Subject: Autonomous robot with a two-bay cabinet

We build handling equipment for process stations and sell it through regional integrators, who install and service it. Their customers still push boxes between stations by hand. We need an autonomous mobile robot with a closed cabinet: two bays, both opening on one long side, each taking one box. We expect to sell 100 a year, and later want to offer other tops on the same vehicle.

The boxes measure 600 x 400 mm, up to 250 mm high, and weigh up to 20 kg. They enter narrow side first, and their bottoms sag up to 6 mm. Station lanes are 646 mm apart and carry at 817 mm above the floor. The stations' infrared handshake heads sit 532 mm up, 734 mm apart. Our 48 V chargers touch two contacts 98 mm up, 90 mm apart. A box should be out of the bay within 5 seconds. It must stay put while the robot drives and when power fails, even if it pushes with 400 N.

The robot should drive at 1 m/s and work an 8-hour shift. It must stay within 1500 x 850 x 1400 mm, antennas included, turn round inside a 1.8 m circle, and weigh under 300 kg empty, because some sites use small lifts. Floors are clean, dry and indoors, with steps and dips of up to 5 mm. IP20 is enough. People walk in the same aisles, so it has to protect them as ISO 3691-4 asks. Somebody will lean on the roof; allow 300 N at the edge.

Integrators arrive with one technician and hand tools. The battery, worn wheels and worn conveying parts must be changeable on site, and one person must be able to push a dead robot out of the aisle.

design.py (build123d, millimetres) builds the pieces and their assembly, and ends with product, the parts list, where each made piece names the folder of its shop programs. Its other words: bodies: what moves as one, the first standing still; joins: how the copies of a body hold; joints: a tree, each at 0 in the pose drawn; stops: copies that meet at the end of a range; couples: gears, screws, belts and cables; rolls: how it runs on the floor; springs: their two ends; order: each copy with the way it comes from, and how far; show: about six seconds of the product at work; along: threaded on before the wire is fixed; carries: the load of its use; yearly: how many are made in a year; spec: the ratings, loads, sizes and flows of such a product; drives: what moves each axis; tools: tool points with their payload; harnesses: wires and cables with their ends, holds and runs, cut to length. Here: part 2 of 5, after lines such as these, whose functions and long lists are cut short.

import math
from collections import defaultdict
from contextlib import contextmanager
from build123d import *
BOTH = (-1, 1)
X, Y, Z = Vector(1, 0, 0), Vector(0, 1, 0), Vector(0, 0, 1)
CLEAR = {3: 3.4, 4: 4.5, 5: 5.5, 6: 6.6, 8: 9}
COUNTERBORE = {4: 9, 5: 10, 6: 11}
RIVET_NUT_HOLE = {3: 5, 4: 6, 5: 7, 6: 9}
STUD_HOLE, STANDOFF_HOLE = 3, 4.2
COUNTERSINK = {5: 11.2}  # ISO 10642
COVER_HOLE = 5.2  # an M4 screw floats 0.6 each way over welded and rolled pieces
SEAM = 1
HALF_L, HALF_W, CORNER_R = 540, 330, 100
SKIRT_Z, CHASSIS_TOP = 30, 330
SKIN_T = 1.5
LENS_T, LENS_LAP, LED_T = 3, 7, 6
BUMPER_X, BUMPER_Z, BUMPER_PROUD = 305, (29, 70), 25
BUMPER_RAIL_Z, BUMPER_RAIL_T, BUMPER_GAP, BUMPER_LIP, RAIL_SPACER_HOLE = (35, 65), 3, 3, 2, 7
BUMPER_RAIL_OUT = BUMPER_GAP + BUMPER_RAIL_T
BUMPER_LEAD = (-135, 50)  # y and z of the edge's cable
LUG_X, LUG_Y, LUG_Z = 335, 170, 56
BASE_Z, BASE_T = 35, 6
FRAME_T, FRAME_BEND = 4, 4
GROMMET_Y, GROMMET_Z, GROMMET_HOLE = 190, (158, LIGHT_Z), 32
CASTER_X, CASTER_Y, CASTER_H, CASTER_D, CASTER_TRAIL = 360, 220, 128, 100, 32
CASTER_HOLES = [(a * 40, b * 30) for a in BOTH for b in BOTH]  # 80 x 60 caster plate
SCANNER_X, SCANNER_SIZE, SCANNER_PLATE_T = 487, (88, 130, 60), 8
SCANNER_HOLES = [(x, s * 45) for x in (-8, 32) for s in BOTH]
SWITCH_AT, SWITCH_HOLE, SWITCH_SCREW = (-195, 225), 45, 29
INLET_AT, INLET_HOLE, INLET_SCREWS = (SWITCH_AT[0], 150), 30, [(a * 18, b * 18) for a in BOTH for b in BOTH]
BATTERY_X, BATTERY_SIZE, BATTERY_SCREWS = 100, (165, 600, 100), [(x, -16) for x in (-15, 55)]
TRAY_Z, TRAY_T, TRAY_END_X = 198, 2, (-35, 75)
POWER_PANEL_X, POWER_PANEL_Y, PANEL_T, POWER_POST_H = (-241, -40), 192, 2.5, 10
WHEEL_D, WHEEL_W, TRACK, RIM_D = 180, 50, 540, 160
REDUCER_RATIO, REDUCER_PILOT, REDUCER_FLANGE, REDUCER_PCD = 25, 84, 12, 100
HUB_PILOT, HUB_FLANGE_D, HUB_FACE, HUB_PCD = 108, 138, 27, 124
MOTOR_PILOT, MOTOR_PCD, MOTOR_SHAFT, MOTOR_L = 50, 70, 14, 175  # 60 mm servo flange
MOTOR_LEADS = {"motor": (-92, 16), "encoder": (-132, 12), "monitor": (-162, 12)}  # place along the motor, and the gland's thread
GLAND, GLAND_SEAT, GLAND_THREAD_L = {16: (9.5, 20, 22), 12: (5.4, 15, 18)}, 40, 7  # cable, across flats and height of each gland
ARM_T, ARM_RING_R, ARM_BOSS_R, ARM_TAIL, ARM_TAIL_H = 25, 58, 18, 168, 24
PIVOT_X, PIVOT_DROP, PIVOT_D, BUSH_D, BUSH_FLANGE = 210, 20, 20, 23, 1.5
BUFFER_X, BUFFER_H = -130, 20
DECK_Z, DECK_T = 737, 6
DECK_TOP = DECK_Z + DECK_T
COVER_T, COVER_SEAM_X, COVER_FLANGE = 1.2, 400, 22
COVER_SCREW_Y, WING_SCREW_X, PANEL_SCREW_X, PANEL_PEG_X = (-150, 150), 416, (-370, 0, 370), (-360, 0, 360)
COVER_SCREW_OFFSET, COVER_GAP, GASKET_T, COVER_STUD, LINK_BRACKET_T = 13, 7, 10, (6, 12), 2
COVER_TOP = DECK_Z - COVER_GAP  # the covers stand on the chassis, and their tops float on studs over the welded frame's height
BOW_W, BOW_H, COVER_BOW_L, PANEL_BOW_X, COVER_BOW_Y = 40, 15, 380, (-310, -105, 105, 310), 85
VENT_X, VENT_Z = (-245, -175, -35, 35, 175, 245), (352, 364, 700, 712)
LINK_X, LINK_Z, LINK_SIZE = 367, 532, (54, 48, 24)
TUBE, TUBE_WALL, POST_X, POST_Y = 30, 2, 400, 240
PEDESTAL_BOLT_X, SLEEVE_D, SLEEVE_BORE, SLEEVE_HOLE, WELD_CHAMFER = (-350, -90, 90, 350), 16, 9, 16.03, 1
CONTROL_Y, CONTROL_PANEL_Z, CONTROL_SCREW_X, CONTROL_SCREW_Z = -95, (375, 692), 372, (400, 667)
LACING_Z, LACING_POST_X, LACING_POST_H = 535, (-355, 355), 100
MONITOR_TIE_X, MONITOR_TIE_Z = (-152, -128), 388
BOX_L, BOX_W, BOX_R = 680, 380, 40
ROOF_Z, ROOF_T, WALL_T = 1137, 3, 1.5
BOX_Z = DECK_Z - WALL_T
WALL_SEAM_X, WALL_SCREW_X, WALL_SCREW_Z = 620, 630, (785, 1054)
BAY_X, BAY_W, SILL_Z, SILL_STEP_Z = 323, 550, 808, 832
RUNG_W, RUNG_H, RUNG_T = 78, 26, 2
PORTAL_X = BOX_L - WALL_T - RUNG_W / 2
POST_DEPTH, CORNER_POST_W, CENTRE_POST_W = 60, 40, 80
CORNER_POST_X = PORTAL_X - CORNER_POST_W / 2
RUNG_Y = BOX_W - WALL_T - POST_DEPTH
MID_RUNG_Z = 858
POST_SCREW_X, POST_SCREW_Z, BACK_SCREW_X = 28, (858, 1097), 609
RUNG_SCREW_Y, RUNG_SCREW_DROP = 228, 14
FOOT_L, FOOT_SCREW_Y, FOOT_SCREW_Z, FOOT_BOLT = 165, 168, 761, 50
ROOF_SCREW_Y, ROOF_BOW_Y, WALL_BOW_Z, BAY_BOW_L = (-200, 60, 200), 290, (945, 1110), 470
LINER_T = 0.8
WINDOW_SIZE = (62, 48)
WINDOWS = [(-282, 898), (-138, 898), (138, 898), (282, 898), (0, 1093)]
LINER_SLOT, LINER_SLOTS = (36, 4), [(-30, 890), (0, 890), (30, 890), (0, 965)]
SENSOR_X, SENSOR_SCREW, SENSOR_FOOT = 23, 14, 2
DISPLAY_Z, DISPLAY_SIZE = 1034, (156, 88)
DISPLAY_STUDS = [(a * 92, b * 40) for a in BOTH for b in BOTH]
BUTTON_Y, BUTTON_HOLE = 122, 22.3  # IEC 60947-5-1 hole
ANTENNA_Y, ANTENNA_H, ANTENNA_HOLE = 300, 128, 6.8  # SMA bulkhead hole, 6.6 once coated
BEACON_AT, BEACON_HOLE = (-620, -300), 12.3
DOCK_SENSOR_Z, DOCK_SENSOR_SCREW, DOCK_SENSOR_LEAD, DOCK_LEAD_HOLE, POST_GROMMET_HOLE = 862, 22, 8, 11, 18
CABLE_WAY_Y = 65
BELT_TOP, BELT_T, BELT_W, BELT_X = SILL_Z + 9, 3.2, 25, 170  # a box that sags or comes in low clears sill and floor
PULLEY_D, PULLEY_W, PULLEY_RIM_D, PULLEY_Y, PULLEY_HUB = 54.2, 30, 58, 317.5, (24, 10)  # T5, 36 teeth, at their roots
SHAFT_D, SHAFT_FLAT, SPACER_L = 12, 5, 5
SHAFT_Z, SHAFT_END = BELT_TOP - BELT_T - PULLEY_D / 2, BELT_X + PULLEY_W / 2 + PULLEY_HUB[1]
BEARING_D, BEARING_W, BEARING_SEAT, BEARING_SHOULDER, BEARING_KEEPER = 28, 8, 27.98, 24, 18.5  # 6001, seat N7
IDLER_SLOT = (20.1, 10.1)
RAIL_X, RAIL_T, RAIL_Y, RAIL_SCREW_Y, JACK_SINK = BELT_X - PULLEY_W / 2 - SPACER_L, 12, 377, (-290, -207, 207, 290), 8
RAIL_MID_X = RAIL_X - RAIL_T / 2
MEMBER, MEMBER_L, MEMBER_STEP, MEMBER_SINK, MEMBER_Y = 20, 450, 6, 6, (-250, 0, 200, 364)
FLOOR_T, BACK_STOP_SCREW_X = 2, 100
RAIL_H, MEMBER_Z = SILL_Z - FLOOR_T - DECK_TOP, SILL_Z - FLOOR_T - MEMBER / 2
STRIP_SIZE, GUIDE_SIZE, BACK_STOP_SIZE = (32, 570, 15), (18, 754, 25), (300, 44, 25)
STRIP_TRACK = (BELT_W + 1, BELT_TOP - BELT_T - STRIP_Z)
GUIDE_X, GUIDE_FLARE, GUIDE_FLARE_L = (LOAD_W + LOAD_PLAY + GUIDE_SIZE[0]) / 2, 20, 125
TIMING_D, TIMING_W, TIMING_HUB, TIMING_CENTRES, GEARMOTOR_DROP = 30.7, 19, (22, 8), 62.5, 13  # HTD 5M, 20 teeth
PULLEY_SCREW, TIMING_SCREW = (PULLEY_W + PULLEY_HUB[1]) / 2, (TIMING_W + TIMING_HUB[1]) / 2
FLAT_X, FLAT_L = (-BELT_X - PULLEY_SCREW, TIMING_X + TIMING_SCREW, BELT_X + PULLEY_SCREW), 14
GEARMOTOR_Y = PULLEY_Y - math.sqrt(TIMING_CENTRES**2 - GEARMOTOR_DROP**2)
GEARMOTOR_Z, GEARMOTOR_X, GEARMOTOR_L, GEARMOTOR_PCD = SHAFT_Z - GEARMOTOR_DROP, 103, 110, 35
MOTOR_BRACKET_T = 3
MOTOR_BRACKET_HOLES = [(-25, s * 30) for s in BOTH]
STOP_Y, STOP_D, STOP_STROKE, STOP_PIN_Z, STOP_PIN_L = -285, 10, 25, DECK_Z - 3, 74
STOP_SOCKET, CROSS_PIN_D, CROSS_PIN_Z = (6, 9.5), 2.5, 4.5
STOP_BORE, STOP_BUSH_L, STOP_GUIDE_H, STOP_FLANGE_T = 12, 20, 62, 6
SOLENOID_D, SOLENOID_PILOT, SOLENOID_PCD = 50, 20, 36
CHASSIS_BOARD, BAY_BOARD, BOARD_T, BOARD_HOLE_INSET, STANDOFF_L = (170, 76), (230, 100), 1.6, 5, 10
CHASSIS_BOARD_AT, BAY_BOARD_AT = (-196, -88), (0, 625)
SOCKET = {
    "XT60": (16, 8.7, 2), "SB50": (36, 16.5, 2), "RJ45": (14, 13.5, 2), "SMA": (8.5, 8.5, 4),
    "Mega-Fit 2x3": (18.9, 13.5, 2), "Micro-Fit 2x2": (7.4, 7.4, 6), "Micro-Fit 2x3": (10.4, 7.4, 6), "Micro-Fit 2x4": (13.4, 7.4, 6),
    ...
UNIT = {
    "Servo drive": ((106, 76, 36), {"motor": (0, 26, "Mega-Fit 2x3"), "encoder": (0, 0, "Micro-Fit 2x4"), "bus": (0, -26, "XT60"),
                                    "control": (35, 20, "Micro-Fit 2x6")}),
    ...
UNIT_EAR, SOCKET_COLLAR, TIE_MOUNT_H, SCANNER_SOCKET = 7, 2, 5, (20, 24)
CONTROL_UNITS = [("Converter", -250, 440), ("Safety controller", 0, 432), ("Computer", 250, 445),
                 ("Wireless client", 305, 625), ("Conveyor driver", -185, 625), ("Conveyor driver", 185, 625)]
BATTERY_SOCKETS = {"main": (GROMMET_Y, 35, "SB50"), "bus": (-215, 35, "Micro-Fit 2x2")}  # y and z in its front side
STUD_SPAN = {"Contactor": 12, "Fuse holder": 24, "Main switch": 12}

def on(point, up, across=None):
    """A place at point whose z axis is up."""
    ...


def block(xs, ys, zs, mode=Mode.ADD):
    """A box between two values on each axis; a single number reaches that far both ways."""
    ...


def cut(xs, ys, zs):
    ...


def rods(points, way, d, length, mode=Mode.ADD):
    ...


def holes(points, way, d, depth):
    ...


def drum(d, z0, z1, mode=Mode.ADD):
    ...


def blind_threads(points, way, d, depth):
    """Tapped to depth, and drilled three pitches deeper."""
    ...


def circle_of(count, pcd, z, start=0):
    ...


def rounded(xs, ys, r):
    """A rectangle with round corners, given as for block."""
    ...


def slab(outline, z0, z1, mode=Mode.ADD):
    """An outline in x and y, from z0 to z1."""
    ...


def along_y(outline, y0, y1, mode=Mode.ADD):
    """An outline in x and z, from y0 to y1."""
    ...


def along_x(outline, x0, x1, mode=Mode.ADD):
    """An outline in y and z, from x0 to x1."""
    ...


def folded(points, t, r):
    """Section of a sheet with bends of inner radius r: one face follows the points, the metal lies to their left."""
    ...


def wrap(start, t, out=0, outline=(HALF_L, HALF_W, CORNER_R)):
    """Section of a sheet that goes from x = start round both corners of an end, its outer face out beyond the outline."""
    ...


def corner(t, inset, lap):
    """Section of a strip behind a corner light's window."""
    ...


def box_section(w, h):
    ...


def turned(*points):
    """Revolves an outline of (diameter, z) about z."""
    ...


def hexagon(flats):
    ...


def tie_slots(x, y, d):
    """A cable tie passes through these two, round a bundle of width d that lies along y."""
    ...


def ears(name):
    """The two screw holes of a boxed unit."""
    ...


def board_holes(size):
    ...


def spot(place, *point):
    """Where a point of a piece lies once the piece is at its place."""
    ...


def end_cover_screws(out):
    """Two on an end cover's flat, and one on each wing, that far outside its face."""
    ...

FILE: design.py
def make_pedestal_post():
    with BuildPart() as post:
        slab(box_section(TUBE, TUBE), CHASSIS_TOP + TUBE, DECK_Z - TUBE)
        for s in BOTH:
            holes([(s * TUBE / 2, 0, LINK_Z + e * 14) for e in BOTH], -s * X, RIVET_NUT_HOLE[4], TUBE_WALL)
    return post.part


def make_pedestal_cross_tube():
    with BuildPart() as tube:
        along_y(box_section(TUBE, TUBE), TUBE / 2 - POST_Y, POST_Y - TUBE / 2)
    return tube.part


def make_panel_upright():
    """Stands between two cross tubes, and carries one end of the control panel"""
    with BuildPart() as upright:
        block((CONTROL_SCREW_X - 10, POST_X + 5), FRAME_T / 2, (CHASSIS_TOP + TUBE, DECK_Z - TUBE))
        holes([(CONTROL_SCREW_X, -FRAME_T / 2, z) for z in CONTROL_SCREW_Z], Y, 5, FRAME_T)
    return upright.part


def cover_section(face):
    """A pedestal cover's flanges: inward on the chassis, outward under the deck."""
    s, top = 1 if face > 0 else -1, COVER_TOP - COVER_T
    return folded([(face - s * COVER_FLANGE, CHASSIS_TOP), (face, CHASSIS_TOP), (face, top), (face + s * COVER_FLANGE, top)][::s], COVER_T, COVER_T)


def flange_slots(points, z, d, turn=0):
    """For pins of diameter d: close across the flange, and 1.5 of float each way along it."""
    with BuildSketch(Plane.XY.offset(z), mode=Mode.PRIVATE) as slots:
        with Locations(*points):
            SlotOverall(d + 3, d + 0.5, rotation=turn)
    extrude(slots.sketch, amount=COVER_T, mode=Mode.SUBTRACT)


def make_pedestal_end_cover():
    """A plain rolled shell; its foot and brim are welded on afterwards."""
    with BuildPart() as cover:
        slab(wrap(COVER_SEAM_X + SEAM / 2, COVER_T), CHASSIS_TOP, COVER_TOP)
    return cover.part


def make_cover_foot():
    """Inside an end cover's lower edge, it holds the corners' shape and is screwed to the chassis"""
    with BuildPart() as foot:
        slab(wrap(COVER_SEAM_X + SEAM / 2, COVER_FLANGE - COVER_T, -COVER_T), CHASSIS_TOP, CHASSIS_TOP + COVER_T)
        holes([(x, y, CHASSIS_TOP) for x, y in end_cover_screws(-COVER_SCREW_OFFSET)], Z, COVER_HOLE, COVER_T)
    return foot.part


def make_cover_brim():
    """Outside an end cover's upper edge, it floats on the studs under the deck"""
    with BuildPart() as brim:
        slab(wrap(COVER_SEAM_X + SEAM / 2, COVER_FLANGE, COVER_FLANGE), COVER_TOP - COVER_T, COVER_TOP)
        for point in end_cover_screws(COVER_SCREW_OFFSET):
            flange_slots([point], COVER_TOP - COVER_T, COVER_STUD[0], 90 * (point[0] > HALF_L))
    return brim.part


def pedestal_panel():
    """Its lower flange drops over three pegs; three studs pass through the upper one"""
    along_x(cover_section(HALF_W), SEAM / 2 - COVER_SEAM_X, COVER_SEAM_X - SEAM / 2)
    flange_slots([(x, HALF_W + COVER_SCREW_OFFSET) for x in PANEL_SCREW_X], COVER_TOP - COVER_T, COVER_STUD[0])
    flange_slots([(x, HALF_W - COVER_SCREW_OFFSET) for x in PANEL_PEG_X], CHASSIS_TOP, 5.5)


def make_pedestal_back_panel():
    with BuildPart() as panel:
        pedestal_panel()
        for x in VENT_X:  # cooling slots
            for z in VENT_Z:
                along_y(rounded((x - 30, x + 30), (z - 2.5, z + 2.5), 2), HALF_W - COVER_T, HALF_W, Mode.SUBTRACT)
    return panel.part


def make_pedestal_side_panel():
    x, z = LINK_SIZE[0] / 2 + 1, LINK_SIZE[1] / 2 + 1
    with BuildPart() as panel:
        pedestal_panel()
        for s in BOTH:
            along_y(rounded((s * LINK_X - x, s * LINK_X + x), (LINK_Z - z, LINK_Z + z), 3), HALF_W - COVER_T, HALF_W, Mode.SUBTRACT)
    return panel.part


def make_cover_bow():
    """Stands behind a pedestal cover, against a hand's push"""
    with BuildPart() as bow:
        slab(box_section(BOW_W, BOW_H), -COVER_BOW_L / 2, COVER_BOW_L / 2)
    return bow.part


def make_link_bracket():
    """Holds an optical link behind its window; the origin is the middle of the link's back"""
    x, y = POST_X - TUBE / 2 - LINK_X, HALF_W + 1 - LINK_SIZE[2] - POST_Y
    with BuildPart() as bracket:
        slab(folded([(-26, 0), (x, 0), (x, y + 10)], LINK_BRACKET_T, LINK_BRACKET_T), -22, 22)
        holes([(x, y, s * 14) for s in BOTH], -X, CLEAR[4], LINK_BRACKET_T)
        holes([(-10, 0, s * 15) for s in BOTH], Y, CLEAR[3], LINK_BRACKET_T)
    return bracket.part


def make_control_panel():
    """Carries the controls; its own y is the height above the floor"""
    with BuildPart() as panel:
        slab(rounded(CONTROL_SCREW_X + 10, CONTROL_PANEL_Z, 5), -PANEL_T, 0)
        holes([(s * CONTROL_SCREW_X, z, 0) for s in BOTH for z in CONTROL_SCREW_Z], -Z, CLEAR[6], PANEL_T)  # room for the welded frame
        holes([(x + ear, z, 0) for name, x, z in CONTROL_UNITS for ear, _ in ears(name)], -Z, RIVET_NUT_HOLE[4], PANEL_T)
        holes([(x, LACING_Z, 0) for x in LACING_POST_X], -Z, RIVET_NUT_HOLE[5], PANEL_T)
        holes([spot(Pos(*BAY_BOARD_AT), *p) for p in board_holes(BAY_BOARD)], -Z, STANDOFF_HOLE, PANEL_T)
        for s in BOTH:
            slab(rounded((s * 20, s * 320), (LACING_Z - 22, LACING_Z + 28), 10), -PANEL_T, 0, Mode.SUBTRACT)  # air passes to the vents
        for x in MONITOR_TIE_X:
            for slot in tie_slots(x, MONITOR_TIE_Z, GLAND[12][0]):
                slab(slot, -PANEL_T, 0, Mode.SUBTRACT)
    return panel.part


def make_lacing_bar():
    """The cabinet's loom is tied to it"""
    with BuildPart() as bar:
        slab(rounded(LACING_POST_X[1] + 10, 8.5, 3), 0, PANEL_T)
        holes([(x, 0, 0) for x in LACING_POST_X], Z, CLEAR[5], PANEL_T)
    return bar.part


def bare_board(size):
    with BuildPart() as board:
        slab(rounded(size[0] / 2, size[1] / 2, 2), 0, BOARD_T)
        holes([(x, y, 0) for x, y in board_holes(size)], Z, 3.2, BOARD_T)
    return board.part


def make_chassis_board():
    return bare_board(CHASSIS_BOARD)


def make_bay_board():
    return bare_board(BAY_BOARD)


# Enclosure

def sill_screws():
    return [(x, COVER_SCREW_OFFSET - BOX_W) for x in (-540, -200, 200, 540)]


def foot_bolts():
    return [(x, s * (RUNG_Y - FOOT_L / 2) + e * FOOT_BOLT) for x in (-PORTAL_X, 0, PORTAL_X) for s in BOTH for e in BOTH]


def make_deck():
    """Floor of the enclosure"""
    z, t = DECK_Z, DECK_T
    with BuildPart() as deck:
        slab(rounded(BOX_L - 3, BOX_W - 3, BOX_R - 3), z, DECK_TOP)
        holes([(0, CABLE_WAY_Y, z)], Z, 50, t)
        holes([(x, y, z) for x, y in foot_bolts()], Z, CLEAR[6], t)  # the portals are set to the walls
        holes([(x, y, z) for x, y in sill_screws()], Z, 4, t)
        for s in BOTH:
            bay = s * BAY_X
            slab(rounded((s * 110, s * 532), 190, 25), z, DECK_TOP, Mode.SUBTRACT)
            holes([(x, s * POST_Y, z) for x in PEDESTAL_BOLT_X], Z, CLEAR[8], t)
            holes([(s * x, y, z) for x, y in end_cover_screws(COVER_SCREW_OFFSET)], Z, 4, t)
            holes([(x, s * (HALF_W + COVER_SCREW_OFFSET), z) for x in PANEL_SCREW_X], Z, 4, t)
            holes([(bay + e * RAIL_MID_X, y, z) for e in BOTH for y in RAIL_SCREW_Y], Z, CLEAR[6], t)
            holes([(bay + GEARMOTOR_X + x, GEARMOTOR_Y + y, z) for x, y in MOTOR_BRACKET_HOLES], Z, 4, t)
            holes([(bay, STOP_Y, z)], Z, SOLENOID_PILOT + 0.5, t)
            holes([(bay + x, STOP_Y + y, z) for x, y, _ in circle_of(4, SOLENOID_PCD, 0, 45)], Z, CLEAR[4], t)
    return deck.part


def corner_post():
    """Drilled alike on both narrow faces, so that it fits either end; its +x is toward the end wall."""
    slab(box_section(CORNER_POST_W, POST_DEPTH), DECK_TOP, ROOF_Z)
    holes([(WALL_SCREW_X - CORNER_POST_X, -POST_DEPTH / 2, z) for z in WALL_SCREW_Z], Y, RIVET_NUT_HOLE[4], POST_DEPTH)


def make_corner_post():
    with BuildPart() as post:
        corner_post()
    return post.part


def make_back_post():
    with BuildPart() as post:
        corner_post()
        holes([(BACK_SCREW_X - CORNER_POST_X, -POST_DEPTH / 2, z) for z in POST_SCREW_Z], Y, RIVET_NUT_HOLE[4], POST_DEPTH)
    return post.part


def make_sensor_post():
    x = BACK_SCREW_X - CORNER_POST_X
    with BuildPart() as post:
        corner_post()
        holes([(x, POST_DEPTH / 2, DOCK_SENSOR_Z + s * DOCK_SENSOR_SCREW) for s in BOTH], -Y, RIVET_NUT_HOLE[3], TUBE_WALL)
        holes([(x, POST_DEPTH / 2, DOCK_SENSOR_Z + DOCK_SENSOR_LEAD)], -Y, DOCK_LEAD_HOLE, TUBE_WALL)
        holes([(0, -POST_DEPTH / 2, DOCK_SENSOR_Z + DOCK_SENSOR_LEAD)], Y, POST_GROMMET_HOLE, TUBE_WALL)
    return post.part


def make_centre_post():
    with BuildPart() as post:
        slab(box_section(CENTRE_POST_W, POST_DEPTH), DECK_TOP, ROOF_Z)
        holes([(s * POST_SCREW_X, POST_DEPTH / 2, z) for s in BOTH for z in POST_SCREW_Z], -Y, RIVET_NUT_HOLE[4], TUBE_WALL)
    return post.part


def rung(half, screw_y, screw_drop):
    """A channel with its back at z = 0, and holes for rivet nuts in both flanges."""
    x = RUNG_W / 2
    along_y(folded([(x, -RUNG_H), (x, 0), (-x, 0), (-x, -RUNG_H)], RUNG_T, RUNG_T), -half, half)
    holes([(-x, s * screw_y, -screw_drop) for s in BOTH], X, RIVET_NUT_HOLE[4], RUNG_W)


def sensor_holes(windows):
    holes([(a * SENSOR_X, y + b * SENSOR_SCREW, 0) for y, _ in windows for a in BOTH for b in BOTH], -Z, STUD_HOLE, RUNG_T)


def make_head_rung():
    with BuildPart() as head:
        rung(RUNG_Y, RUNG_SCREW_Y, RUNG_SCREW_DROP)
        sensor_holes(WINDOWS[4:])
        holes([(0, y, 0) for y in ROOF_SCREW_Y], -Z, RIVET_NUT_HOLE[5], RUNG_T)
        holes([(0, s * BUTTON_Y, 0) for s in BOTH], -Z, BUTTON_HOLE + 1.7, RUNG_T)  # the roof locates the fittings
        holes([(0, s * ANTENNA_Y, 0) for s in BOTH], -Z, ANTENNA_HOLE + 1.7, RUNG_T)
        holes([(BEACON_AT[0] + PORTAL_X, BEACON_AT[1], 0)], -Z, BEACON_HOLE + 1.7, RUNG_T)
    return head.part


def make_mid_rung():
    with BuildPart() as mid:
        rung(RUNG_Y, RUNG_SCREW_Y, RUNG_SCREW_DROP)
        sensor_holes(WINDOWS[:4])
        holes([(0, CABLE_WAY_Y, 0)], -Z, GROMMET_HOLE, RUNG_T)
    return mid.part


def make_portal_foot():
    with BuildPart() as foot:
        rung(FOOT_L / 2, RUNG_Y - FOOT_L / 2 - FOOT_SCREW_Y, FOOT_SCREW_Z - DECK_TOP)
        holes([(0, s * FOOT_BOLT, 0) for s in BOTH], -Z, RIVET_NUT_HOLE[5], RUNG_T)
    return foot.part


def end_wall_screws():
    """Each screw of an end wall: its place and the way that its head faces."""
    on_end = [((BOX_L, s * y, z), X) for s in BOTH for y, z in ((RUNG_SCREW_Y, ROOF_Z - RUNG_SCREW_DROP), (FOOT_SCREW_Y, FOOT_SCREW_Z))]
    return on_end + [((WALL_SCREW_X, s * BOX_W, z), s * Y) for s in BOTH for z in WALL_SCREW_Z]


def end_wall():
    slab(wrap(WALL_SEAM_X + SEAM / 2, WALL_T, outline=(BOX_L, BOX_W, BOX_R)), BOX_Z, ROOF_Z - SEAM)
    for point, way in end_wall_screws():
        holes([point], -way, COVER_HOLE, WALL_T)


def make_front_wall():
    y, z = DISPLAY_SIZE[0] / 2 + 0.5, DISPLAY_SIZE[1] / 2 + 0.5
    with BuildPart() as wall:
        end_wall()
        along_x(rounded(y, (DISPLAY_Z - z, DISPLAY_Z + z), 1), BOX_L - WALL_T, BOX_L, Mode.SUBTRACT)
        holes([(BOX_L, a, DISPLAY_Z + b) for a, b in DISPLAY_STUDS], -X, STUD_HOLE, WALL_T)
    return wall.part


def make_rear_wall():
    with BuildPart() as wall:
        end_wall()
    return wall.part


def back_wall_screws():
    return [(s * x, BOX_W, z) for s in BOTH for x in (POST_SCREW_X, BACK_SCREW_X) for z in POST_SCREW_Z]


def make_back_wall():
    """Closes the far side"""
    with BuildPart() as wall:
        along_y(rounded(WALL_SEAM_X - SEAM / 2, (BOX_Z, ROOF_Z - SEAM), 1), BOX_W - WALL_T, BOX_W)
        holes(back_wall_screws(), -Y, COVER_HOLE, WALL_T)
    return wall.part


def make_sill_fascia():
    half = WALL_SEAM_X - SEAM / 2
    with BuildPart() as sill:
        along_x(folded([(-BOX_W, SILL_STEP_Z), (-BOX_W, BOX_Z), (COVER_FLANGE - BOX_W, BOX_Z)], WALL_T, WALL_T), -half, half)
        for s in BOTH:
            along_y(rounded((s * BAY_X - BAY_W / 2, s * BAY_X + BAY_W / 2), (SILL_Z, ROOF_Z), 2), -BOX_W, WALL_T - BOX_W, Mode.SUBTRACT)
        holes([(x, y, BOX_Z) for x, y in sill_screws()], Z, COVER_HOLE, WALL_T)
    return sill.part


def make_post_cover():
    with BuildPart() as cover:
        along_y(rounded(CENTRE_POST_W / 2, (SILL_STEP_Z + SEAM / 2, ROOF_Z - SEAM / 2), 1), 0, WALL_T)
        holes([(s * POST_SCREW_X, 0, z) for s in BOTH for z in POST_SCREW_Z], Y, COVER_HOLE, WALL_T)
    return cover.part


def make_bay_liner():
    w, h = WINDOW_SIZE[0] / 2, WINDOW_SIZE[1] / 2
    with BuildPart() as liner:
        along_x(rounded(RUNG_Y - 0.5, (SILL_STEP_Z + 2, ROOF_Z - SEAM), 1), 0, LINER_T)
        for y, z in WINDOWS:
            along_x(rounded((y - w, y + w), (z - h, z + h), 2), 0, LINER_T, Mode.SUBTRACT)
        with BuildSketch(Plane.YZ):
            with Locations(*LINER_SLOTS):
                SlotOverall(*LINER_SLOT, rotation=90)
        extrude(amount=LINER_T, mode=Mode.SUBTRACT)
        holes([(0, s * RUNG_SCREW_Y, z - RUNG_SCREW_DROP) for s in BOTH for z in (MID_RUNG_Z, ROOF_Z)], X, COVER_HOLE, LINER_T)
    return liner.part


def make_roof():
    with BuildPart() as roof:
        slab(rounded(BOX_L, BOX_W, BOX_R), 0, ROOF_T)
        holes([(x, y, 0) for x in (-PORTAL_X, 0, PORTAL_X) for y in ROOF_SCREW_Y], Z, CLEAR[6], ROOF_T)
        holes([(a * PORTAL_X, b * BUTTON_Y, 0) for a in BOTH for b in BOTH], Z, BUTTON_HOLE, ROOF_T)
        holes([(PORTAL_X, s * ANTENNA_Y, 0) for s in BOTH], Z, ANTENNA_HOLE, ROOF_T)
        holes([(*BEACON_AT, 0)], Z, BEACON_HOLE, ROOF_T)
    return roof.part


def make_bay_bow():
    """Stiffens roof and back wall across a bay"""
    with BuildPart() as bow:
        along_x(box_section(BOW_W, BOW_H), -BAY_BOW_L / 2, BAY_BOW_L / 2)
    return bow.part


# Conveyors and load stops

def jack_notch():
    """Room for the jack screw's head."""
    shaft = SHAFT_Z - DECK_TOP
    return rounded((-RAIL_Y - 4, JACK_SINK - RAIL_Y), (shaft - 7.5, shaft + 7.5), 3.5)


def member_notch(y):
    """Both sides of a cross member's seat; the last one is open to the rail's end."""
    half = MEMBER / 2 + 0.2
    return (y - half, RAIL_Y if y == MEMBER_Y[-1] else y + half)


def make_front_conveyor_rail():
    """Its outer face is x = 0, and it stands on z = 0."""
    shaft, seat, middle = SHAFT_Z - DECK_TOP, RAIL_H - MEMBER, RAIL_T / 2
    with BuildPart() as rail:
        block((0, RAIL_T), RAIL_Y, (0, RAIL_H))
        holes([(0, PULLEY_Y, shaft)], X, BEARING_SEAT, BEARING_W)
        chamfer(rail.edges().filter_by(GeomType.CIRCLE).sort_by(Axis.X)[0], 0.5)
        holes([(0, PULLEY_Y, shaft)], X, BEARING_SHOULDER, RAIL_T)
        holes([(0, PULLEY_Y + s * BEARING_KEEPER, shaft) for s in BOTH], X, 4, RAIL_T)
        with BuildSketch(Plane.YZ):
            with Locations((-PULLEY_Y, shaft)):
                SlotOverall(*IDLER_SLOT)  # the idler's travel
        extrude(amount=RAIL_T, mode=Mode.SUBTRACT)
        for y in MEMBER_Y:
            cut((0, RAIL_T), member_notch(y), (seat, RAIL_H))
        holes([(middle, -RAIL_Y, shaft)], Y, CLEAR[4], RAIL_Y - PULLEY_Y)  # jack screw
        along_x(jack_notch(), 0, RAIL_T, Mode.SUBTRACT)
        blind_threads([(middle, y, 0) for y in RAIL_SCREW_Y], Z, 6, 13)
        blind_threads([(middle, y, seat) for y in MEMBER_Y], -Z, 5, 13)
    return rail.part


def make_rear_conveyor_rail():
    front = make_front_conveyor_rail()
    with BuildPart() as rail:
        mirror(front, about=Plane.YZ)
    return rail.part


def strip_seat(s):
    half = STRIP_SIZE[0] / 2 + 0.5
    return (s * BELT_X - half, s * BELT_X + half)


def make_cross_member():
    """Lies in the rails' notches; its free ends carry the wear strips and the side guides."""
    top = MEMBER / 2
    with BuildPart() as member:
        block(MEMBER_L / 2, top, top)
        for s in BOTH:
            cut(strip_seat(s), top, (top - MEMBER_STEP, top))
            holes([(s * BELT_X, 0, top), (s * BACK_STOP_SCREW_X, 0, top)], -Z, 4, MEMBER)
            holes([(s * GUIDE_X, 0, top)], -Z, 5, MEMBER)
            holes([(s * RAIL_MID_X, 0, top)], -Z, CLEAR[5], MEMBER)
            holes([(s * RAIL_MID_X, 0, top)], -Z, COUNTERBORE[5], MEMBER_SINK)
    return member.part


def make_wear_strip():
    """The belt's fabric-faced teeth slide in its track."""
    w, length, t = STRIP_SIZE
    with BuildPart() as strip:
        block(w / 2, length / 2, (0, t))
        cut(STRIP_TRACK[0] / 2, length / 2, (STRIP_TRACK[1], t))
        holes([(0, y, t) for y in MEMBER_Y[:-1]], -Z, CLEAR[4], t)
        holes([(0, y, t) for y in MEMBER_Y[:-1]], -Z, COUNTERBORE[4], t / 2)
    return strip.part


def guide_outline():
    """The load runs along its -x face; the mouth is cranked out to the jamb."""
    x, y = GUIDE_SIZE[0] / 2, GUIDE_SIZE[1] / 2
    flare, knee = GUIDE_FLARE_L * math.tan(math.radians(GUIDE_FLARE)), GUIDE_FLARE_L - y
    with BuildSketch(mode=Mode.PRIVATE) as outline:
        Polygon((x, y), (-x, y), (-x, knee), (flare - x, -y), (flare + x, -y), (x, knee), align=None)
        fillet(outline.vertices().group_by(Axis.Y)[1], 60)
    return outline.sketch


def make_side_guide():
    """Turned over, it fits the other side."""
    z = GUIDE_SIZE[2] / 2
    with BuildPart() as guide:
        slab(guide_outline(), -z, z)
        holes([(0, y, z) for y in MEMBER_Y], -Z, CLEAR[5], 2 * z)
    return guide.part


def make_back_stop():
    """From its screws it reaches forward between the belts, so that a load has only the play that the stop pin needs."""
    length, t, h = BACK_STOP_SIZE
    with BuildPart() as stop:
        block(length / 2, (MEMBER / 2 - t, MEMBER / 2), (0, h))
        holes([(s * BACK_STOP_SCREW_X, 0, h) for s in BOTH], -Z, CLEAR[4], h)
        holes([(s * BACK_STOP_SCREW_X, 0, h) for s in BOTH], -Z, COUNTERBORE[4], 12)
    return stop.part


def make_bay_floor():
    """Side guides and back stop clamp it, so no screw stands under the load. Its slots leave less than a finger's gap at the belts."""
    with BuildPart() as floor:
        slab(rounded(BAY_W / 2 - 1, RAIL_Y, 2), -FLOOR_T, 0)
        for s in BOTH:
            slab(rounded(strip_seat(s), (-PULLEY_Y - 29.5, PULLEY_Y + 25.5), 2), -FLOOR_T, 0, Mode.SUBTRACT)
            holes([(s * BACK_STOP_SCREW_X, MEMBER_Y[-1], 0)], -Z, CLEAR[4], FLOOR_T)
            holes([(s * GUIDE_X, y, 0) for y in MEMBER_Y], -Z, CLEAR[5], FLOOR_T)
        holes([(0, STOP_Y, 0)], -Z, STOP_D + 4, FLOOR_T)
    return floor.part


def make_cross_shaft():
    """Ground to g6. Two pulleys locate it at the rear bearing, and it floats in the front one."""
    with BuildPart() as shaft:
        rods([(-SHAFT_END, 0, 0)], X, SHAFT_D, 2 * SHAFT_END)
        chamfer(shaft.edges().filter_by(GeomType.CIRCLE), 0.3)
        for x in FLAT_X:
            cut((x - FLAT_L / 2, x + FLAT_L / 2), SHAFT_D, (SHAFT_FLAT, SHAFT_D))  # flats for the set screws
    return shaft.part


def pulley_outline():
    """The belt runs between two low rims."""
    z = PULLEY_W / 2
    return [(PULLEY_RIM_D, -z), (PULLEY_RIM_D, 2 - z), (PULLEY_D, 2 - z), (PULLEY_D, z - 2), (PULLEY_RIM_D, z - 2), (PULLEY_RIM_D, z)]


def bearing_seat_outline():
    z, seat = PULLEY_W / 2, PULLEY_W / 2 - BEARING_W
    return [(BEARING_SEAT + 1, z), (BEARING_SEAT, z - 0.5), (BEARING_SEAT, seat), (BEARING_SHOULDER, seat)]


def make_idler_pulley():
    half = bearing_seat_outline()
    with BuildPart() as pulley:
        turned(*pulley_outline(), *half, *[(d, -h) for d, h in reversed(half)])
    return pulley.part


def idler_axle_outline():
    """From the clip's end: bearing seat, collar, the tenon that slides in the rail, M8 for the nut."""
    z, rail = PULLEY_W / 2, BELT_X - RAIL_X
    return [(11, -z - 4), (SHAFT_D, -z - 3.5), (SHAFT_D, -z - 1.25), (9, -z - 1.25), (9, -z - 0.1), (SHAFT_D, -z - 0.1), (SHAFT_D, z), (16, z),
            (16, rail), (10, rail), (10, rail + 9.5), (6.4, rail + 9.5), (6.4, rail + 11.5), (8, rail + 11.5), (8, rail + 18.2), (6.4, rail + 19)]


def make_idler_axle():
    outline = idler_axle_outline()
    with BuildPart() as axle:
        turned((0, outline[0][1]), *outline, (0, outline[-1][1]))
        holes([(5, 0, BELT_X - RAIL_MID_X)], -X, 4, 10)
    return axle.part


def make_gearmotor_bracket():
    """The origin is the middle of the gearmotor's face. The slots tension the toothed belt."""
    t, foot = MOTOR_BRACKET_T, DECK_TOP - GEARMOTOR_Z
    with BuildPart() as bracket:
        along_y(folded([(-36, foot), (t, foot), (t, 24)], t, t), -39, 39)
        holes([(0, 0, 0)], X, 22.3, t)
        holes([(0, y, z) for y, z, _ in circle_of(4, GEARMOTOR_PCD, 0, 45)], X, CLEAR[3], t)
        with BuildSketch(Plane.XY.offset(foot)):
            with Locations(*MOTOR_BRACKET_HOLES):
                SlotOverall(8.5, CLEAR[4], rotation=90)
        extrude(amount=t, mode=Mode.SUBTRACT)
    return bracket.part

def stop_guide_outline():
    """From the spigot that passes the deck and centres the solenoid, over the flange, to the top."""
    spigot, foot = SOLENOID_PILOT - 0.04, -DECK_T - 2
    return [(spigot - 1, foot), (spigot, foot + 0.5), (spigot, 0), (46, 0), (46, STOP_FLANGE_T), (24, STOP_FLANGE_T), (24, STOP_GUIDE_H)]


def stop_bore_outline():
    """From the top: the H7 seat of two bushes, then room for the coupling."""
    step_z = STOP_GUIDE_H - 2 * STOP_BUSH_L
    return [(STOP_BORE + 1, STOP_GUIDE_H), (STOP_BORE, STOP_GUIDE_H - 0.5), (STOP_BORE, step_z), (14, step_z), (14, -DECK_T - 2)]


def make_stop_guide():
    with BuildPart() as guide:
        turned(*stop_guide_outline(), *stop_bore_outline())
        holes(circle_of(4, SOLENOID_PCD, 0, 45), Z, CLEAR[4], STOP_FLANGE_T)
    return guide.part


def stop_pin_outline():
    return [(STOP_D, 0), (STOP_D, STOP_PIN_L - 1), (STOP_D - 2, STOP_PIN_L)]


def make_stop_pin():
    """The plunger's rod floats 0.5 each way in the socket at its foot, so only the bushes guide it."""
    with BuildPart() as pin:
        turned((0, 0), *stop_pin_outline(), (0, STOP_PIN_L))
        holes([(0, 0, 0)], Z, *STOP_SOCKET)
        holes([(-STOP_D / 2, 0, CROSS_PIN_Z)], X, CROSS_PIN_D, STOP_D)
    return pin.part


# Standard parts

def make_cap_screw(d, length):
    """ISO 4762"""
    head, key = {3: (5.5, 2.5), 4: (7, 3), 5: (8.5, 4), 6: (10, 5), 8: (13, 6)}[d]
    with BuildPart() as screw:
        turned((0, -length), (0.8 * d, -length), (d, 0.1 * d - length), (d, 0), (head, 0), (head, 0.9 * d), (0.9 * head, d), (0, d))
        slab(hexagon(key), 0.45 * d, d, Mode.SUBTRACT)
    return screw.part


def make_button_screw(d, length):
    """ISO 7380"""
    head, key = {3: (5.7, 2), 4: (7.6, 2.5), 5: (9.5, 3), 6: (10.5, 4), 8: (14, 5)}[d]
    h = 0.55 * d
    with BuildPart() as screw:
        turned((0, -length), (0.8 * d, -length), (d, 0.1 * d - length), (d, 0), (head, 0), (head, 0.15 * h), (0.9 * head, 0.4 * h), (1.25 * key, h),
               (0, h))
        slab(hexagon(key), 0.4 * h, h, Mode.SUBTRACT)
    return screw.part


def make_countersunk_screw(d, length):
    """ISO 10642"""
    head = COUNTERSINK[d]
    with BuildPart() as screw:
        turned((0, -length), (0.8 * d, -length), (d, 0.1 * d - length), (d, (d - head) / 2), (head, 0), (0, 0))
        slab(hexagon(0.6 * d), -0.44 * d, 0, Mode.SUBTRACT)
    return screw.part


def make_hex_screw(d, flats, h, length):
    """ISO 4017, threaded up to its head"""
    with BuildPart() as screw:
        turned((0, -length), (0.8 * d, -length), (d, 0.1 * d - length), (d, 0), (0, 0))
        slab(hexagon(flats), 0, h)
    return screw.part


def make_set_screw(d, length):
    """ISO 4026"""
    with BuildPart() as screw:
        turned((0, -length), (0.76 * d, -length), (d, 0.12 * d - length), (d, 0), (0, 0))
        slab(hexagon(d / 2), -0.39 * length, 0, Mode.SUBTRACT)
    return screw.part


def make_nut(d, flats, h, collar=0):
    with BuildPart() as nut:
        slab(hexagon(flats), 0, h)
        if collar:
            turned((d, h), (0.94 * flats, h), (0.8 * flats, h + collar), (d, h + collar))
        drum(d, 0, h, Mode.SUBTRACT)
    return nut.part


def make_ring(bore, d, h):
    """A washer, a standoff, or one ring of a bearing."""
    with BuildPart() as ring:
        turned((bore, 0), (d, 0), (d, h), (bore, h))
    return ring.part


def make_pin(d, z0, z1):
    """A dowel or a stud."""
    with BuildPart() as pin:
        drum(d, z0, z1)
        chamfer(pin.edges().filter_by(GeomType.CIRCLE), d / 10)
    return pin.part


def make_e_clip():
    with BuildPart() as clip:
        turned((9, 0), (18.5, 0), (18.5, 1.1), (9, 1.1))
        cut((0, 10), 3.8, (0, 1.1))
    return clip.part


def spacer_stud(length):
    return 10 if length >= LACING_POST_H else 6


def make_hex_spacer(d, length):
    with BuildPart() as spacer:
        slab(hexagon(d + 3), 0, length)
        drum(d, -spacer_stud(length), 0)
        drum(d, length - 8, length, Mode.SUBTRACT)
    return spacer.part


def make_rail_spacer():
    with BuildPart() as spacer:
        turned((COVER_HOLE, -2.8), (RAIL_SPACER_HOLE + 0.03, -2.8), (RAIL_SPACER_HOLE + 0.03, 0), (10, 0), (10, BUMPER_GAP), (COVER_HOLE, BUMPER_GAP))
    return spacer.part


def make_rivet_nut(d):
    """Without the bulge that setting raises behind the wall"""
    body = RIVET_NUT_HOLE[d] + 0.03
    with BuildPart() as nut:
        turned((d + 0.4, 0), (body, 0), (body, -2 * d), (d, -2 * d), (d, -0.8 * d), (d + 0.4, -0.8 * d))
    return nut.part


def make_cover_stud():
    d, length = COVER_STUD
    with BuildPart() as stud:
        turned((0, -DECK_T), (4, -DECK_T), (4, 0), (d, 0), (d, length), (10, length), (10, length + 2), (0, length + 2))
        slab(hexagon(3), length - 1, length + 2, Mode.SUBTRACT)
    return stud.part


def make_panel_gasket():
    """Squeezed by 30% under the deck, it keeps a side panel down on its pegs"""
    with BuildPart() as gasket:
        block(COVER_SEAM_X - 5, (HALF_W + 1.5, HALF_W + 9.5), (COVER_TOP - 1, COVER_TOP - 1 + GASKET_T))
    return gasket.part


def make_pivot_bush():
    with BuildPart() as bush:
        turned((PIVOT_D, -10), (BUSH_D - 0.6, -10), (BUSH_D + 0.03, -9), (BUSH_D + 0.03, 0), (30, 0), (30, BUSH_FLANGE), (PIVOT_D, BUSH_FLANGE))
    return bush.part


def make_rubber_buffer():
    with BuildPart() as buffer:
        turned((0, -BASE_T), (6, -BASE_T), (6, 0), (20, 0), (20, BUFFER_H), (0, BUFFER_H))
    return buffer.part


def make_grommet(d, wall):
    with BuildPart() as grommet:
        turned((d - 6, -2), (d + 4, -2), (d + 4, 0), (d, 0), (d, wall), (d + 1.6, wall), (d - 1, wall + 2), (d - 6, wall + 2))
    return grommet.part


def make_gland(thread):
    """Its seal is drawn shut on the cable's jacket."""
    cable_d, flats, h = GLAND[thread]
    with BuildPart() as gland:
        turned((0, -GLAND_THREAD_L), (thread, -GLAND_THREAD_L), (thread, h - 2), (thread - 4, h), (0, h))
        slab(hexagon(flats), 0, 3)
        slab(hexagon(flats), 7, h - 4)
        drum(cable_d, -GLAND_THREAD_L, h, Mode.SUBTRACT)
    return gland.part


def make_terminal_boot():
    """Pushed onto the tip of an M6 stud, it covers stud, nut and lug. The wire leaves along x."""
    with BuildPart() as boot:
        turned((0, 0), (19, 0), (19, 9), (13, 13), (0, 13))
        block((0, 15), 5.5, (0, 9))
        drum(16, 0, 7, Mode.SUBTRACT)
        cut((0, 15), 4, (0, 7.5))
        drum(5.9, 0, 10.5, Mode.SUBTRACT)
    return boot.part


def make_tie_mount():
    """The bundle lies along x; the tie passes under the bridge."""
    with BuildPart() as mount:
        slab(rounded(10, 10, 2), 0, 1.5)
        block(5, 3, (1.5, TIE_MOUNT_H))
        cut(3, 3, (1.5, TIE_MOUNT_H - 1.5))
    return mount.part


# Bought units of the running gear

def socket(point, way, row, kind):
    """A collar with the mouth for a plug, standing on the face at point."""
    length, w, deep = SOCKET[kind]
    with Locations(on(Vector(point) + way * SOCKET_COLLAR, way, row)):
        Box(length + 2, w + 2, SOCKET_COLLAR, align=(Align.CENTER, Align.CENTER, Align.MAX))
        Box(length, w, deep, align=(Align.CENTER, Align.CENTER, Align.MAX), mode=Mode.SUBTRACT)


def make_drive_motor():
    """Its flange is z = 0; the brake and two encoders are at the back, their leads' glands on +y."""
    with BuildPart() as motor:
        slab(rounded(30, 30, 6), -MOTOR_L, 0)
        holes(circle_of(4, MOTOR_PCD + 6, -8, 45), -Z, 17, MOTOR_L)
        holes(circle_of(4, MOTOR_PCD, 0, 45), -Z, CLEAR[5], 8)
        drum(MOTOR_PILOT - 0.02, 0, 3)
        drum(MOTOR_SHAFT + 0.05, -120, 3, Mode.SUBTRACT)
        drum(31, -80.1, -19.9, Mode.SUBTRACT)
        for z, thread in MOTOR_LEADS.values():
            block(12, (30, GLAND_SEAT), (z - 12, z + 12))
            holes([(0, GLAND_SEAT, z)], -Y, thread, GLAND_THREAD_L + 3)
    return motor.part


def make_drive_rotor():
    with BuildPart() as rotor:
        turned((0, -119), (MOTOR_SHAFT, -119), (MOTOR_SHAFT, -80), (30, -80), (30, -20), (MOTOR_SHAFT, -20), (MOTOR_SHAFT, 29), (12, 30), (0, 30))
        block((0, 9), 2.5, (8, 28))  # key 5 x 5, DIN 6885
    return rotor.part


def make_reducer_case():
    with BuildPart() as case:
        turned((MOTOR_PILOT, -ARM_T), (REDUCER_PILOT - 2, -ARM_T), (REDUCER_PILOT - 0.03, 1 - ARM_T), (REDUCER_PILOT - 0.03, 0), (112, 0),
               (112, REDUCER_FLANGE),
               (70, REDUCER_FLANGE), (70, 40), (80, 40), (80, 50), (12.05, 50), (12.05, 10.1), (26.05, 10.1), (26.05, -20.1), (22, -20.1),
               (22, 3.5 - ARM_T), (MOTOR_PILOT, 3.5 - ARM_T))
        holes(circle_of(6, REDUCER_PCD, 0), Z, 6, REDUCER_FLANGE)
        holes(circle_of(4, MOTOR_PCD, -ARM_T, 45), Z, 5, 12)
    return case.part


def make_reducer_input():
    with BuildPart() as sun:
        turned((MOTOR_SHAFT, -20), (26, -20), (26, 10), (12, 10), (12, 49.5), (0, 49.5), (0, 6), (MOTOR_SHAFT, 6))
        cut((0, 9.3), 2.5, (-20, 6))
    return sun.part


def make_reducer_hub():
    z0, z1 = REDUCER_FLANGE + 1, REDUCER_FLANGE + WHEEL_W
    with BuildPart() as hub:
        turned((70.05, z0), (HUB_FLANGE_D, z0), (HUB_FLANGE_D, HUB_FACE), (HUB_PILOT - 0.03, HUB_FACE), (HUB_PILOT - 0.03, z1 - 1),
               (HUB_PILOT - 2, z1),
               (0, z1), (0, 50.1), (80.05, 50.1), (80.05, 39.9), (70.05, 39.9))
        holes(circle_of(8, HUB_PCD, z0), Z, 6, HUB_FACE - z0)
    return hub.part


def make_caster_plate():
    with BuildPart() as plate:
        slab(rounded(50, 42, 8), CASTER_H - 4, CASTER_H)
        turned((0, 110), (50, 110), (50, 114), (40, 114), (40, 119), (70, 119), (70, CASTER_H - 4), (0, CASTER_H - 4))
        holes([(x, y, CASTER_H) for x, y in CASTER_HOLES], -Z, CLEAR[8], 4)
    return plate.part


def make_caster_fork():
    axle = CASTER_D / 2
    with BuildPart() as fork:
        with BuildSketch(Plane.XZ):
            Polygon((-28, 106), (CASTER_TRAIL - 10, axle - 8), (CASTER_TRAIL + 13, axle), (28, 106), align=None)
            with Locations((CASTER_TRAIL, axle)):
                Circle(13.5)
        extrude(amount=21, both=True)
        cut(60, 18, (0, 106))
        turned((0, 106), (72, 106), (72, 118.9), (40.05, 118.9), (40.05, 114.1), (50.05, 114.1), (50.05, 109.9), (0, 109.9))
        rods([(CASTER_TRAIL, -23, axle)], Y, 12, 46)
    return fork.part


def make_caster_wheel():
    half = [(12.05, 17.9), (24, 17.9), (26, 8), (72, 8), (76, 16), (CASTER_D - 6, 16), (CASTER_D, 12)]
    with BuildPart() as wheel:
        turned(*half, *[(d, -z) for d, z in reversed(half)])
    return wheel.part


def make_earthing_strap():
    with BuildPart() as strap:
        along_y(folded([(15, -BASE_Z), (15, 0), (-10, 0)], 2, 3), -10, 10)
        holes([(0, 0, 0)], -Z, CLEAR[5], 2)
    return strap.part


# Bought electric units

def make_unit(name):
    """A boxed unit with two ears"""
    (length, w, h), sockets = UNIT[name]
    with BuildPart() as unit:
        slab(rounded(length / 2, w / 2, 3), 0, h)
        slab(rounded(length / 2 + UNIT_EAR + 6, 10, 3), 0, 2)
        holes([(x, y, 0) for x, y in ears(name)], Z, CLEAR[4], 2)
        for x, y, kind in sockets.values():
            socket((x, y, h), Z, X, kind)
        if name in STUD_SPAN:
            rods([(s * STUD_SPAN[name], 0, h) for s in BOTH], Z, 6, 10)
        if name in ("Computer", "Converter"):  # cooling ribs
            for x in range(10 - length // 2, length // 2, 10):
                for s in BOTH:
                    cut((x - 2.5, x + 2.5), (s * (w / 2 - 7), s * w / 2), (4, h))
    return unit.part


def make_battery():
    length, w, h = BATTERY_SIZE
    with BuildPart() as battery:
        block(length / 2, w / 2, (0, h))
        chamfer(battery.edges(), 3)
        along_y(rounded(TRAY_END_X, (-26, h - 10), 4), w / 2, w / 2 + 2)  # end plate
        holes([(x, w / 2, z) for x, z in BATTERY_SCREWS], Y, CLEAR[6], 2)
        slab(folded([(68, w / 2), (68, w / 2 + 25), (-28, w / 2 + 25), (-28, w / 2)], 3, 6), h / 2 - 9, h / 2 + 9)  # handle
        for y, z, kind in BATTERY_SOCKETS.values():
            socket((-length / 2, y, z), -X, Y, kind)
    return battery.part


def make_main_switch():
    with BuildPart() as switch:
        slab(rounded(SWITCH_SCREW + 7, 28, 8), 0, 3)
        drum(SWITCH_HOLE - 1, -40, 12)
        slab(rounded(6, 22, 3), 12, 24)
        holes([(s * SWITCH_SCREW, 0, 0) for s in BOTH], Z, CLEAR[4], 3)
        rods([(0, s * STUD_SPAN["Main switch"], -40) for s in BOTH], -Z, 6, 10)
    return switch.part


def make_charging_socket():
    """With its screw cap on, over two recessed contacts"""
    with BuildPart() as inlet:
        slab(rounded(24, 24, 6), 0, 3)
        turned((0, -25), (INLET_HOLE - 1, -25), (INLET_HOLE - 1, 7), (33, 7), (33, 18), (30, 20), (0, 20))
        holes([(x, y, 0) for x, y in INLET_SCREWS], Z, CLEAR[4], 3)
    return inlet.part


def make_scanner():
    length, w, h = SCANNER_SIZE
    with BuildPart() as scanner:
        slab(rounded(length / 2, w / 2, 5), 0, h)
        turned((0, h), (80, h), (80, h + 6), (68, h + 8), (80, h + 42), (80, h + 47), (0, h + 47))
        rods([(a * 25, b * 42, h) for a in BOTH for b in BOTH], Z, 8, 1.5)  # screw heads of its hood
        holes([(x, y, 0) for x, y in SCANNER_HOLES], Z, 5, 10)
        for s in BOTH:  # M12 sockets
            rods([(-length / 2, s * SCANNER_SOCKET[0], SCANNER_SOCKET[1])], -X, 18, SOCKET_COLLAR)
            holes([(-length / 2 - SOCKET_COLLAR, s * SCANNER_SOCKET[0], SCANNER_SOCKET[1])], X, 15.4, SOCKET_COLLAR)
    return scanner.part


def make_safety_edge():
    (z0, z1), rail = BUMPER_Z, BUMPER_RAIL_Z[1] - BUMPER_RAIL_Z[0]
    with BuildPart() as edge:
        with BuildLine() as path:
            FilletPolyline((BUMPER_X, HALF_W), (HALF_L, HALF_W), (HALF_L, -HALF_W), (BUMPER_X, -HALF_W), radius=CORNER_R)
        with BuildSketch(Plane.YZ.offset(BUMPER_X)) as section:
            with Locations((HALF_W, (z0 + z1) / 2)):
                Rectangle(BUMPER_PROUD, z1 - z0, align=(Align.MIN, Align.CENTER))
            fillet(section.vertices().group_by(Axis.X)[-1], 15)
            with Locations((HALF_W, sum(BUMPER_RAIL_Z) / 2)):
                Rectangle(2 * BUMPER_RAIL_OUT, rail - 2 * BUMPER_LIP, mode=Mode.SUBTRACT)
                with Locations((BUMPER_GAP + BUMPER_RAIL_T / 2, 0)):
                    Rectangle(BUMPER_RAIL_T, rail, mode=Mode.SUBTRACT)  # two lips hook behind the rail
            with Locations((HALF_W, LUG_Z)):
                Rectangle(2 * BUMPER_RAIL_OUT + 6, 9, mode=Mode.SUBTRACT)  # room for the screw heads
        sweep(path=path.line)
        rods([(HALF_L - 6, *BUMPER_LEAD)], X, 9, 17)  # its socket
    return edge.part


def make_light_strip():
    with BuildPart() as strip:
        slab(corner(LED_T, SKIN_T + LENS_T, 0), -8, 8)
    return strip.part


def make_optical_link():
    w, h, deep = LINK_SIZE
    with BuildPart() as link:
        along_y(rounded(w / 2, h / 2, 2), -deep, 0)
        along_y(rounded(w / 2 - 7, h / 2 - 7, 2), -deep, 1.5 - deep, Mode.SUBTRACT)
        along_y(rounded(12, 5, 2), 0.5 - deep, 1.5 - deep)
        holes([(-10, 0, s * 15) for s in BOTH], -Y, 3, 8)
    return link.part


def make_beam_sensor():
    """With its foot; it looks along +x"""
    with BuildPart() as sensor:
        block(9, SENSOR_SCREW + 5, (0, SENSOR_FOOT))
        block(9, 6, (SENSOR_FOOT, 52))
        rods([(9, 0, 40)], X, 10, 2)
        holes([(0, s * SENSOR_SCREW, 0) for s in BOTH], Z, CLEAR[3], SENSOR_FOOT)
    return sensor.part


def make_reflector():
    with BuildPart() as reflector:
        along_x(rounded(20, 9, 3), -4, 0)
    return reflector.part


def make_dock_sensor():
    with BuildPart() as sensor:
        along_y(rounded(11, 28, 2), -12, 0)
        holes([(0, 0, s * DOCK_SENSOR_SCREW) for s in BOTH], -Y, CLEAR[3], 12)
        holes([(0, -12, s * DOCK_SENSOR_SCREW) for s in BOTH], Y, 6.5, 8)
        along_y(rounded(7, 13, 2), -12, -11.5, Mode.SUBTRACT)
    return sensor.part


def make_display():
    """Its glass stands in the window; z points into the robot."""
    w, h = DISPLAY_SIZE[0] / 2, DISPLAY_SIZE[1] / 2
    with BuildPart() as display:
        slab(rounded(w, h, 1), -WALL_T, 0)
        slab(rounded(w + 21, h + 10, 3), 0, 2)
        slab(rounded(w + 6, h + 8, 3), 2, 20)
        holes([(x, y, 0) for x, y in DISPLAY_STUDS], Z, CLEAR[3], 2)
        socket((0, -h - 8, 12), -Y, X, "Micro-Fit 2x2")
    return display.part


def make_stop_button():
    with BuildPart() as button:
        turned((0, -42), (21, -42), (21, -16), (22, -16), (22, 0), (29, 0), (29, 10), (24, 12), (24, 17), (40, 20), (40, 28), (34, 32), (0, 33))
        socket((0, 0, -42), -Z, X, "Micro-Fit 2x2")
    return button.part


def make_reset_selector():
    with BuildPart() as selector:
        turned((0, -42), (21, -42), (21, -16), (22, -16), (22, 0), (30, 0), (30, 7), (24, 13), (6.1, 13), (6.1, 8), (10, 8), (10, 4.9), (0, 4.9))
        socket((0, 0, -42), -Z, X, "Micro-Fit 2x2")
    return selector.part


def make_selector_knob():
    with BuildPart() as knob:
        turned((0, 5), (9.9, 5), (9.9, 7.9), (6, 7.9), (6, 13), (19, 13), (19, 16), (0, 16))
        slab(rounded(9, 5, 3), 16, 25)
    return knob.part


def make_beacon():
    with BuildPart() as base:
        turned((0, -16), (12, -16), (12, 0), (52, 0), (52, 14), (42, 14), (42, 16), (43, 16), (41, 18), (0, 18))
    return base.part


def make_beacon_dome():
    with BuildPart() as dome:
        turned((0, 18), (41, 18), (43, 16), (42, 16), (42, 14), (50, 14), (42, 36), (0, 36))  # clipped over the base's bead
        fillet(dome.edges().sort_by(Axis.Z)[-1], 10)
    return dome.part


def make_antenna():
    with BuildPart() as antenna:
        turned((0, -14), (6.35, -14), (6.35, 0), (11, 0), (11, 16), (14, 18), (13, 50), (8, 80), (5, ANTENNA_H - 2), (3, ANTENNA_H), (0, ANTENNA_H))
    return antenna.part


# Bought units of the conveyors

def make_belt(centres, d, t, width):
    """A closed band round two wheels of diameter d that lie on the x axis."""
    with BuildPart() as belt:
        with BuildSketch():
            SlotCenterToCenter(centres, d + 2 * t)
            SlotCenterToCenter(centres, d, mode=Mode.SUBTRACT)
        extrude(amount=width / 2, both=True)
    return belt.part


def make_drive_pulley():
    """Its teeth, and those of the belt, are left off"""
    z, (hub, length) = PULLEY_W / 2, PULLEY_HUB
    with BuildPart() as pulley:
        turned((SHAFT_D, -z), (PULLEY_D, -z), (PULLEY_D, z), (hub, z), (hub, z + length), (SHAFT_D, z + length))
        holes([(0, 0, PULLEY_SCREW)], X, 5, hub)
    return pulley.part


def make_timing_pulley(bore):
    """Its teeth, and those of the belt, are left off"""
    z, (hub, length) = TIMING_W / 2, TIMING_HUB
    with BuildPart() as pulley:
        turned((bore, -z), (36, -z), (36, 1 - z), (TIMING_D, 1 - z), (TIMING_D, z - 1), (36, z - 1), (36, z), (hub, z), (hub, z + length),
               (bore, z + length))
        holes([(0, 0, TIMING_SCREW)], X, 4, hub)
    return pulley.part


def make_gearmotor():
    with BuildPart() as motor:
        turned((0, -GEARMOTOR_L), (40, -GEARMOTOR_L), (42, 1 - GEARMOTOR_L), (42, -48), (40, -47), (42, -46), (42, 0), (22, 0), (22, 2),
               (8.05, 2), (8.05, -11.9), (20.1, -11.9), (20.1, -16.1), (0, -16.1))
        holes(circle_of(4, GEARMOTOR_PCD, 0, 45), -Z, 3, 8)
    return motor.part


def make_gearmotor_shaft():
    with BuildPart() as shaft:
        turned((0, -16), (20, -16), (20, -12), (8, -12), (8, 33.5), (7, 34), (0, 34))
        cut((3, 4), 4, (12, 34))
    return shaft.part


def make_solenoid():
    """Hangs under z = 0. Its spring pushes the plunger up."""
    with BuildPart() as solenoid:
        turned((0, -100), (SOLENOID_D, -100), (SOLENOID_D, 0), (SOLENOID_PILOT, 0), (SOLENOID_PILOT, -4), (5.1, -4), (5.1, STOP_STROKE - 45),
               (20.1, STOP_STROKE - 45), (20.1, -90), (0, -90))
        holes(circle_of(4, SOLENOID_PCD, 0, 45), -Z, 4, 10)
    return solenoid.part


def make_solenoid_plunger():
    eye = STOP_PIN_Z + CROSS_PIN_Z - DECK_Z
    with BuildPart() as plunger:
        turned((0, -90), (20, -90), (20, -45), (5, -45), (5, eye + 4), (0, eye + 4))
        with BuildSketch(Plane.YZ):
            with Locations((0, eye)):
                SlotOverall(CROSS_PIN_D + 0.6, CROSS_PIN_D + 0.05)
        extrude(amount=3, both=True, mode=Mode.SUBTRACT)
    return plunger.part


# Where each copy goes, in the order of assembly. Every thread without a lock nut or jam nut gets medium thread locker.

PLACES, BODIES = defaultdict(list), defaultdict(list, frame=["Base plate-1"])
ORDER, JOINS, JOINTS, STOPS, COUPLES, SPRINGS, DRIVES, WHEELS = ([] for _ in range(8))
BENCHES, GLANDS, LUGS = [ORDER], {}, []
HOME = Location()
ENDS = {-1: Rot(Z=180), 1: HOME}
END_NAME, SIDE_NAME = {-1: "front", 1: "rear"}, {-1: "left", 1: "right"}


def step(names, way=None, travel=40, **words):
    BENCHES[-1].append({"put": names, **({"from": way, "travel": travel} if way is not None else {}), **words})


def copy_at(piece, place, body=None):
    PLACES[piece].append(place)
    name = f"{piece}-{len(PLACES[piece])}"
    if body:
        BODIES[body].append(name)
    return name


def put(piece, place, way=None, travel=40, body=None, **words):
    """One copy, which comes from that way."""
    name = copy_at(piece, place, body)
    step([name], way, travel, **words)
    return name


def fasten(piece, points, way, body=None, path=None):
    """Screws, nuts or pins that stand at the points and come from that way, or along a path."""
    names = [copy_at(piece, on(p, way), body) for p in points]
    length = piece.rpartition("x")[2]
    if path:
        step(names, path=path)
    else:
        step(names, way, 5 + (int(length) if length.isdigit() else 15))
    return names


def join(kind, first, *others):
    JOINS.extend([first, other, kind] for other in others)


def rivet_nuts(host, d, points, way, path=None):
    join("press", host, *fasten(f"Rivet nut M{d}", points, way, path=path))  # set by pulling them up behind the wall


@contextmanager
def aside(name, way=None, travel=40, **words):
    """A sub-assembly that is built on the bench and then fitted."""
    BENCHES.append([])
    yield
    steps = BENCHES.pop()
    BENCHES[-1].append({"group": name, "steps": steps})
    step(["@" + name], way, travel, **words)


def stiffened(name, piece, place, bow, seats, *path, rims=(), **words):
    """A cover whose rims are TIG stitched on before it is coated, and whose bows are then bonded on with structural acrylic."""
    with aside(name, path=path, **words):
        cover = put(piece, place)
        join("weld", cover, *[put(rim, place, way) for rim, way in rims])
        join("glue", cover, *[put(bow, place * seat, -path[-1].normalized()) for seat in seats])
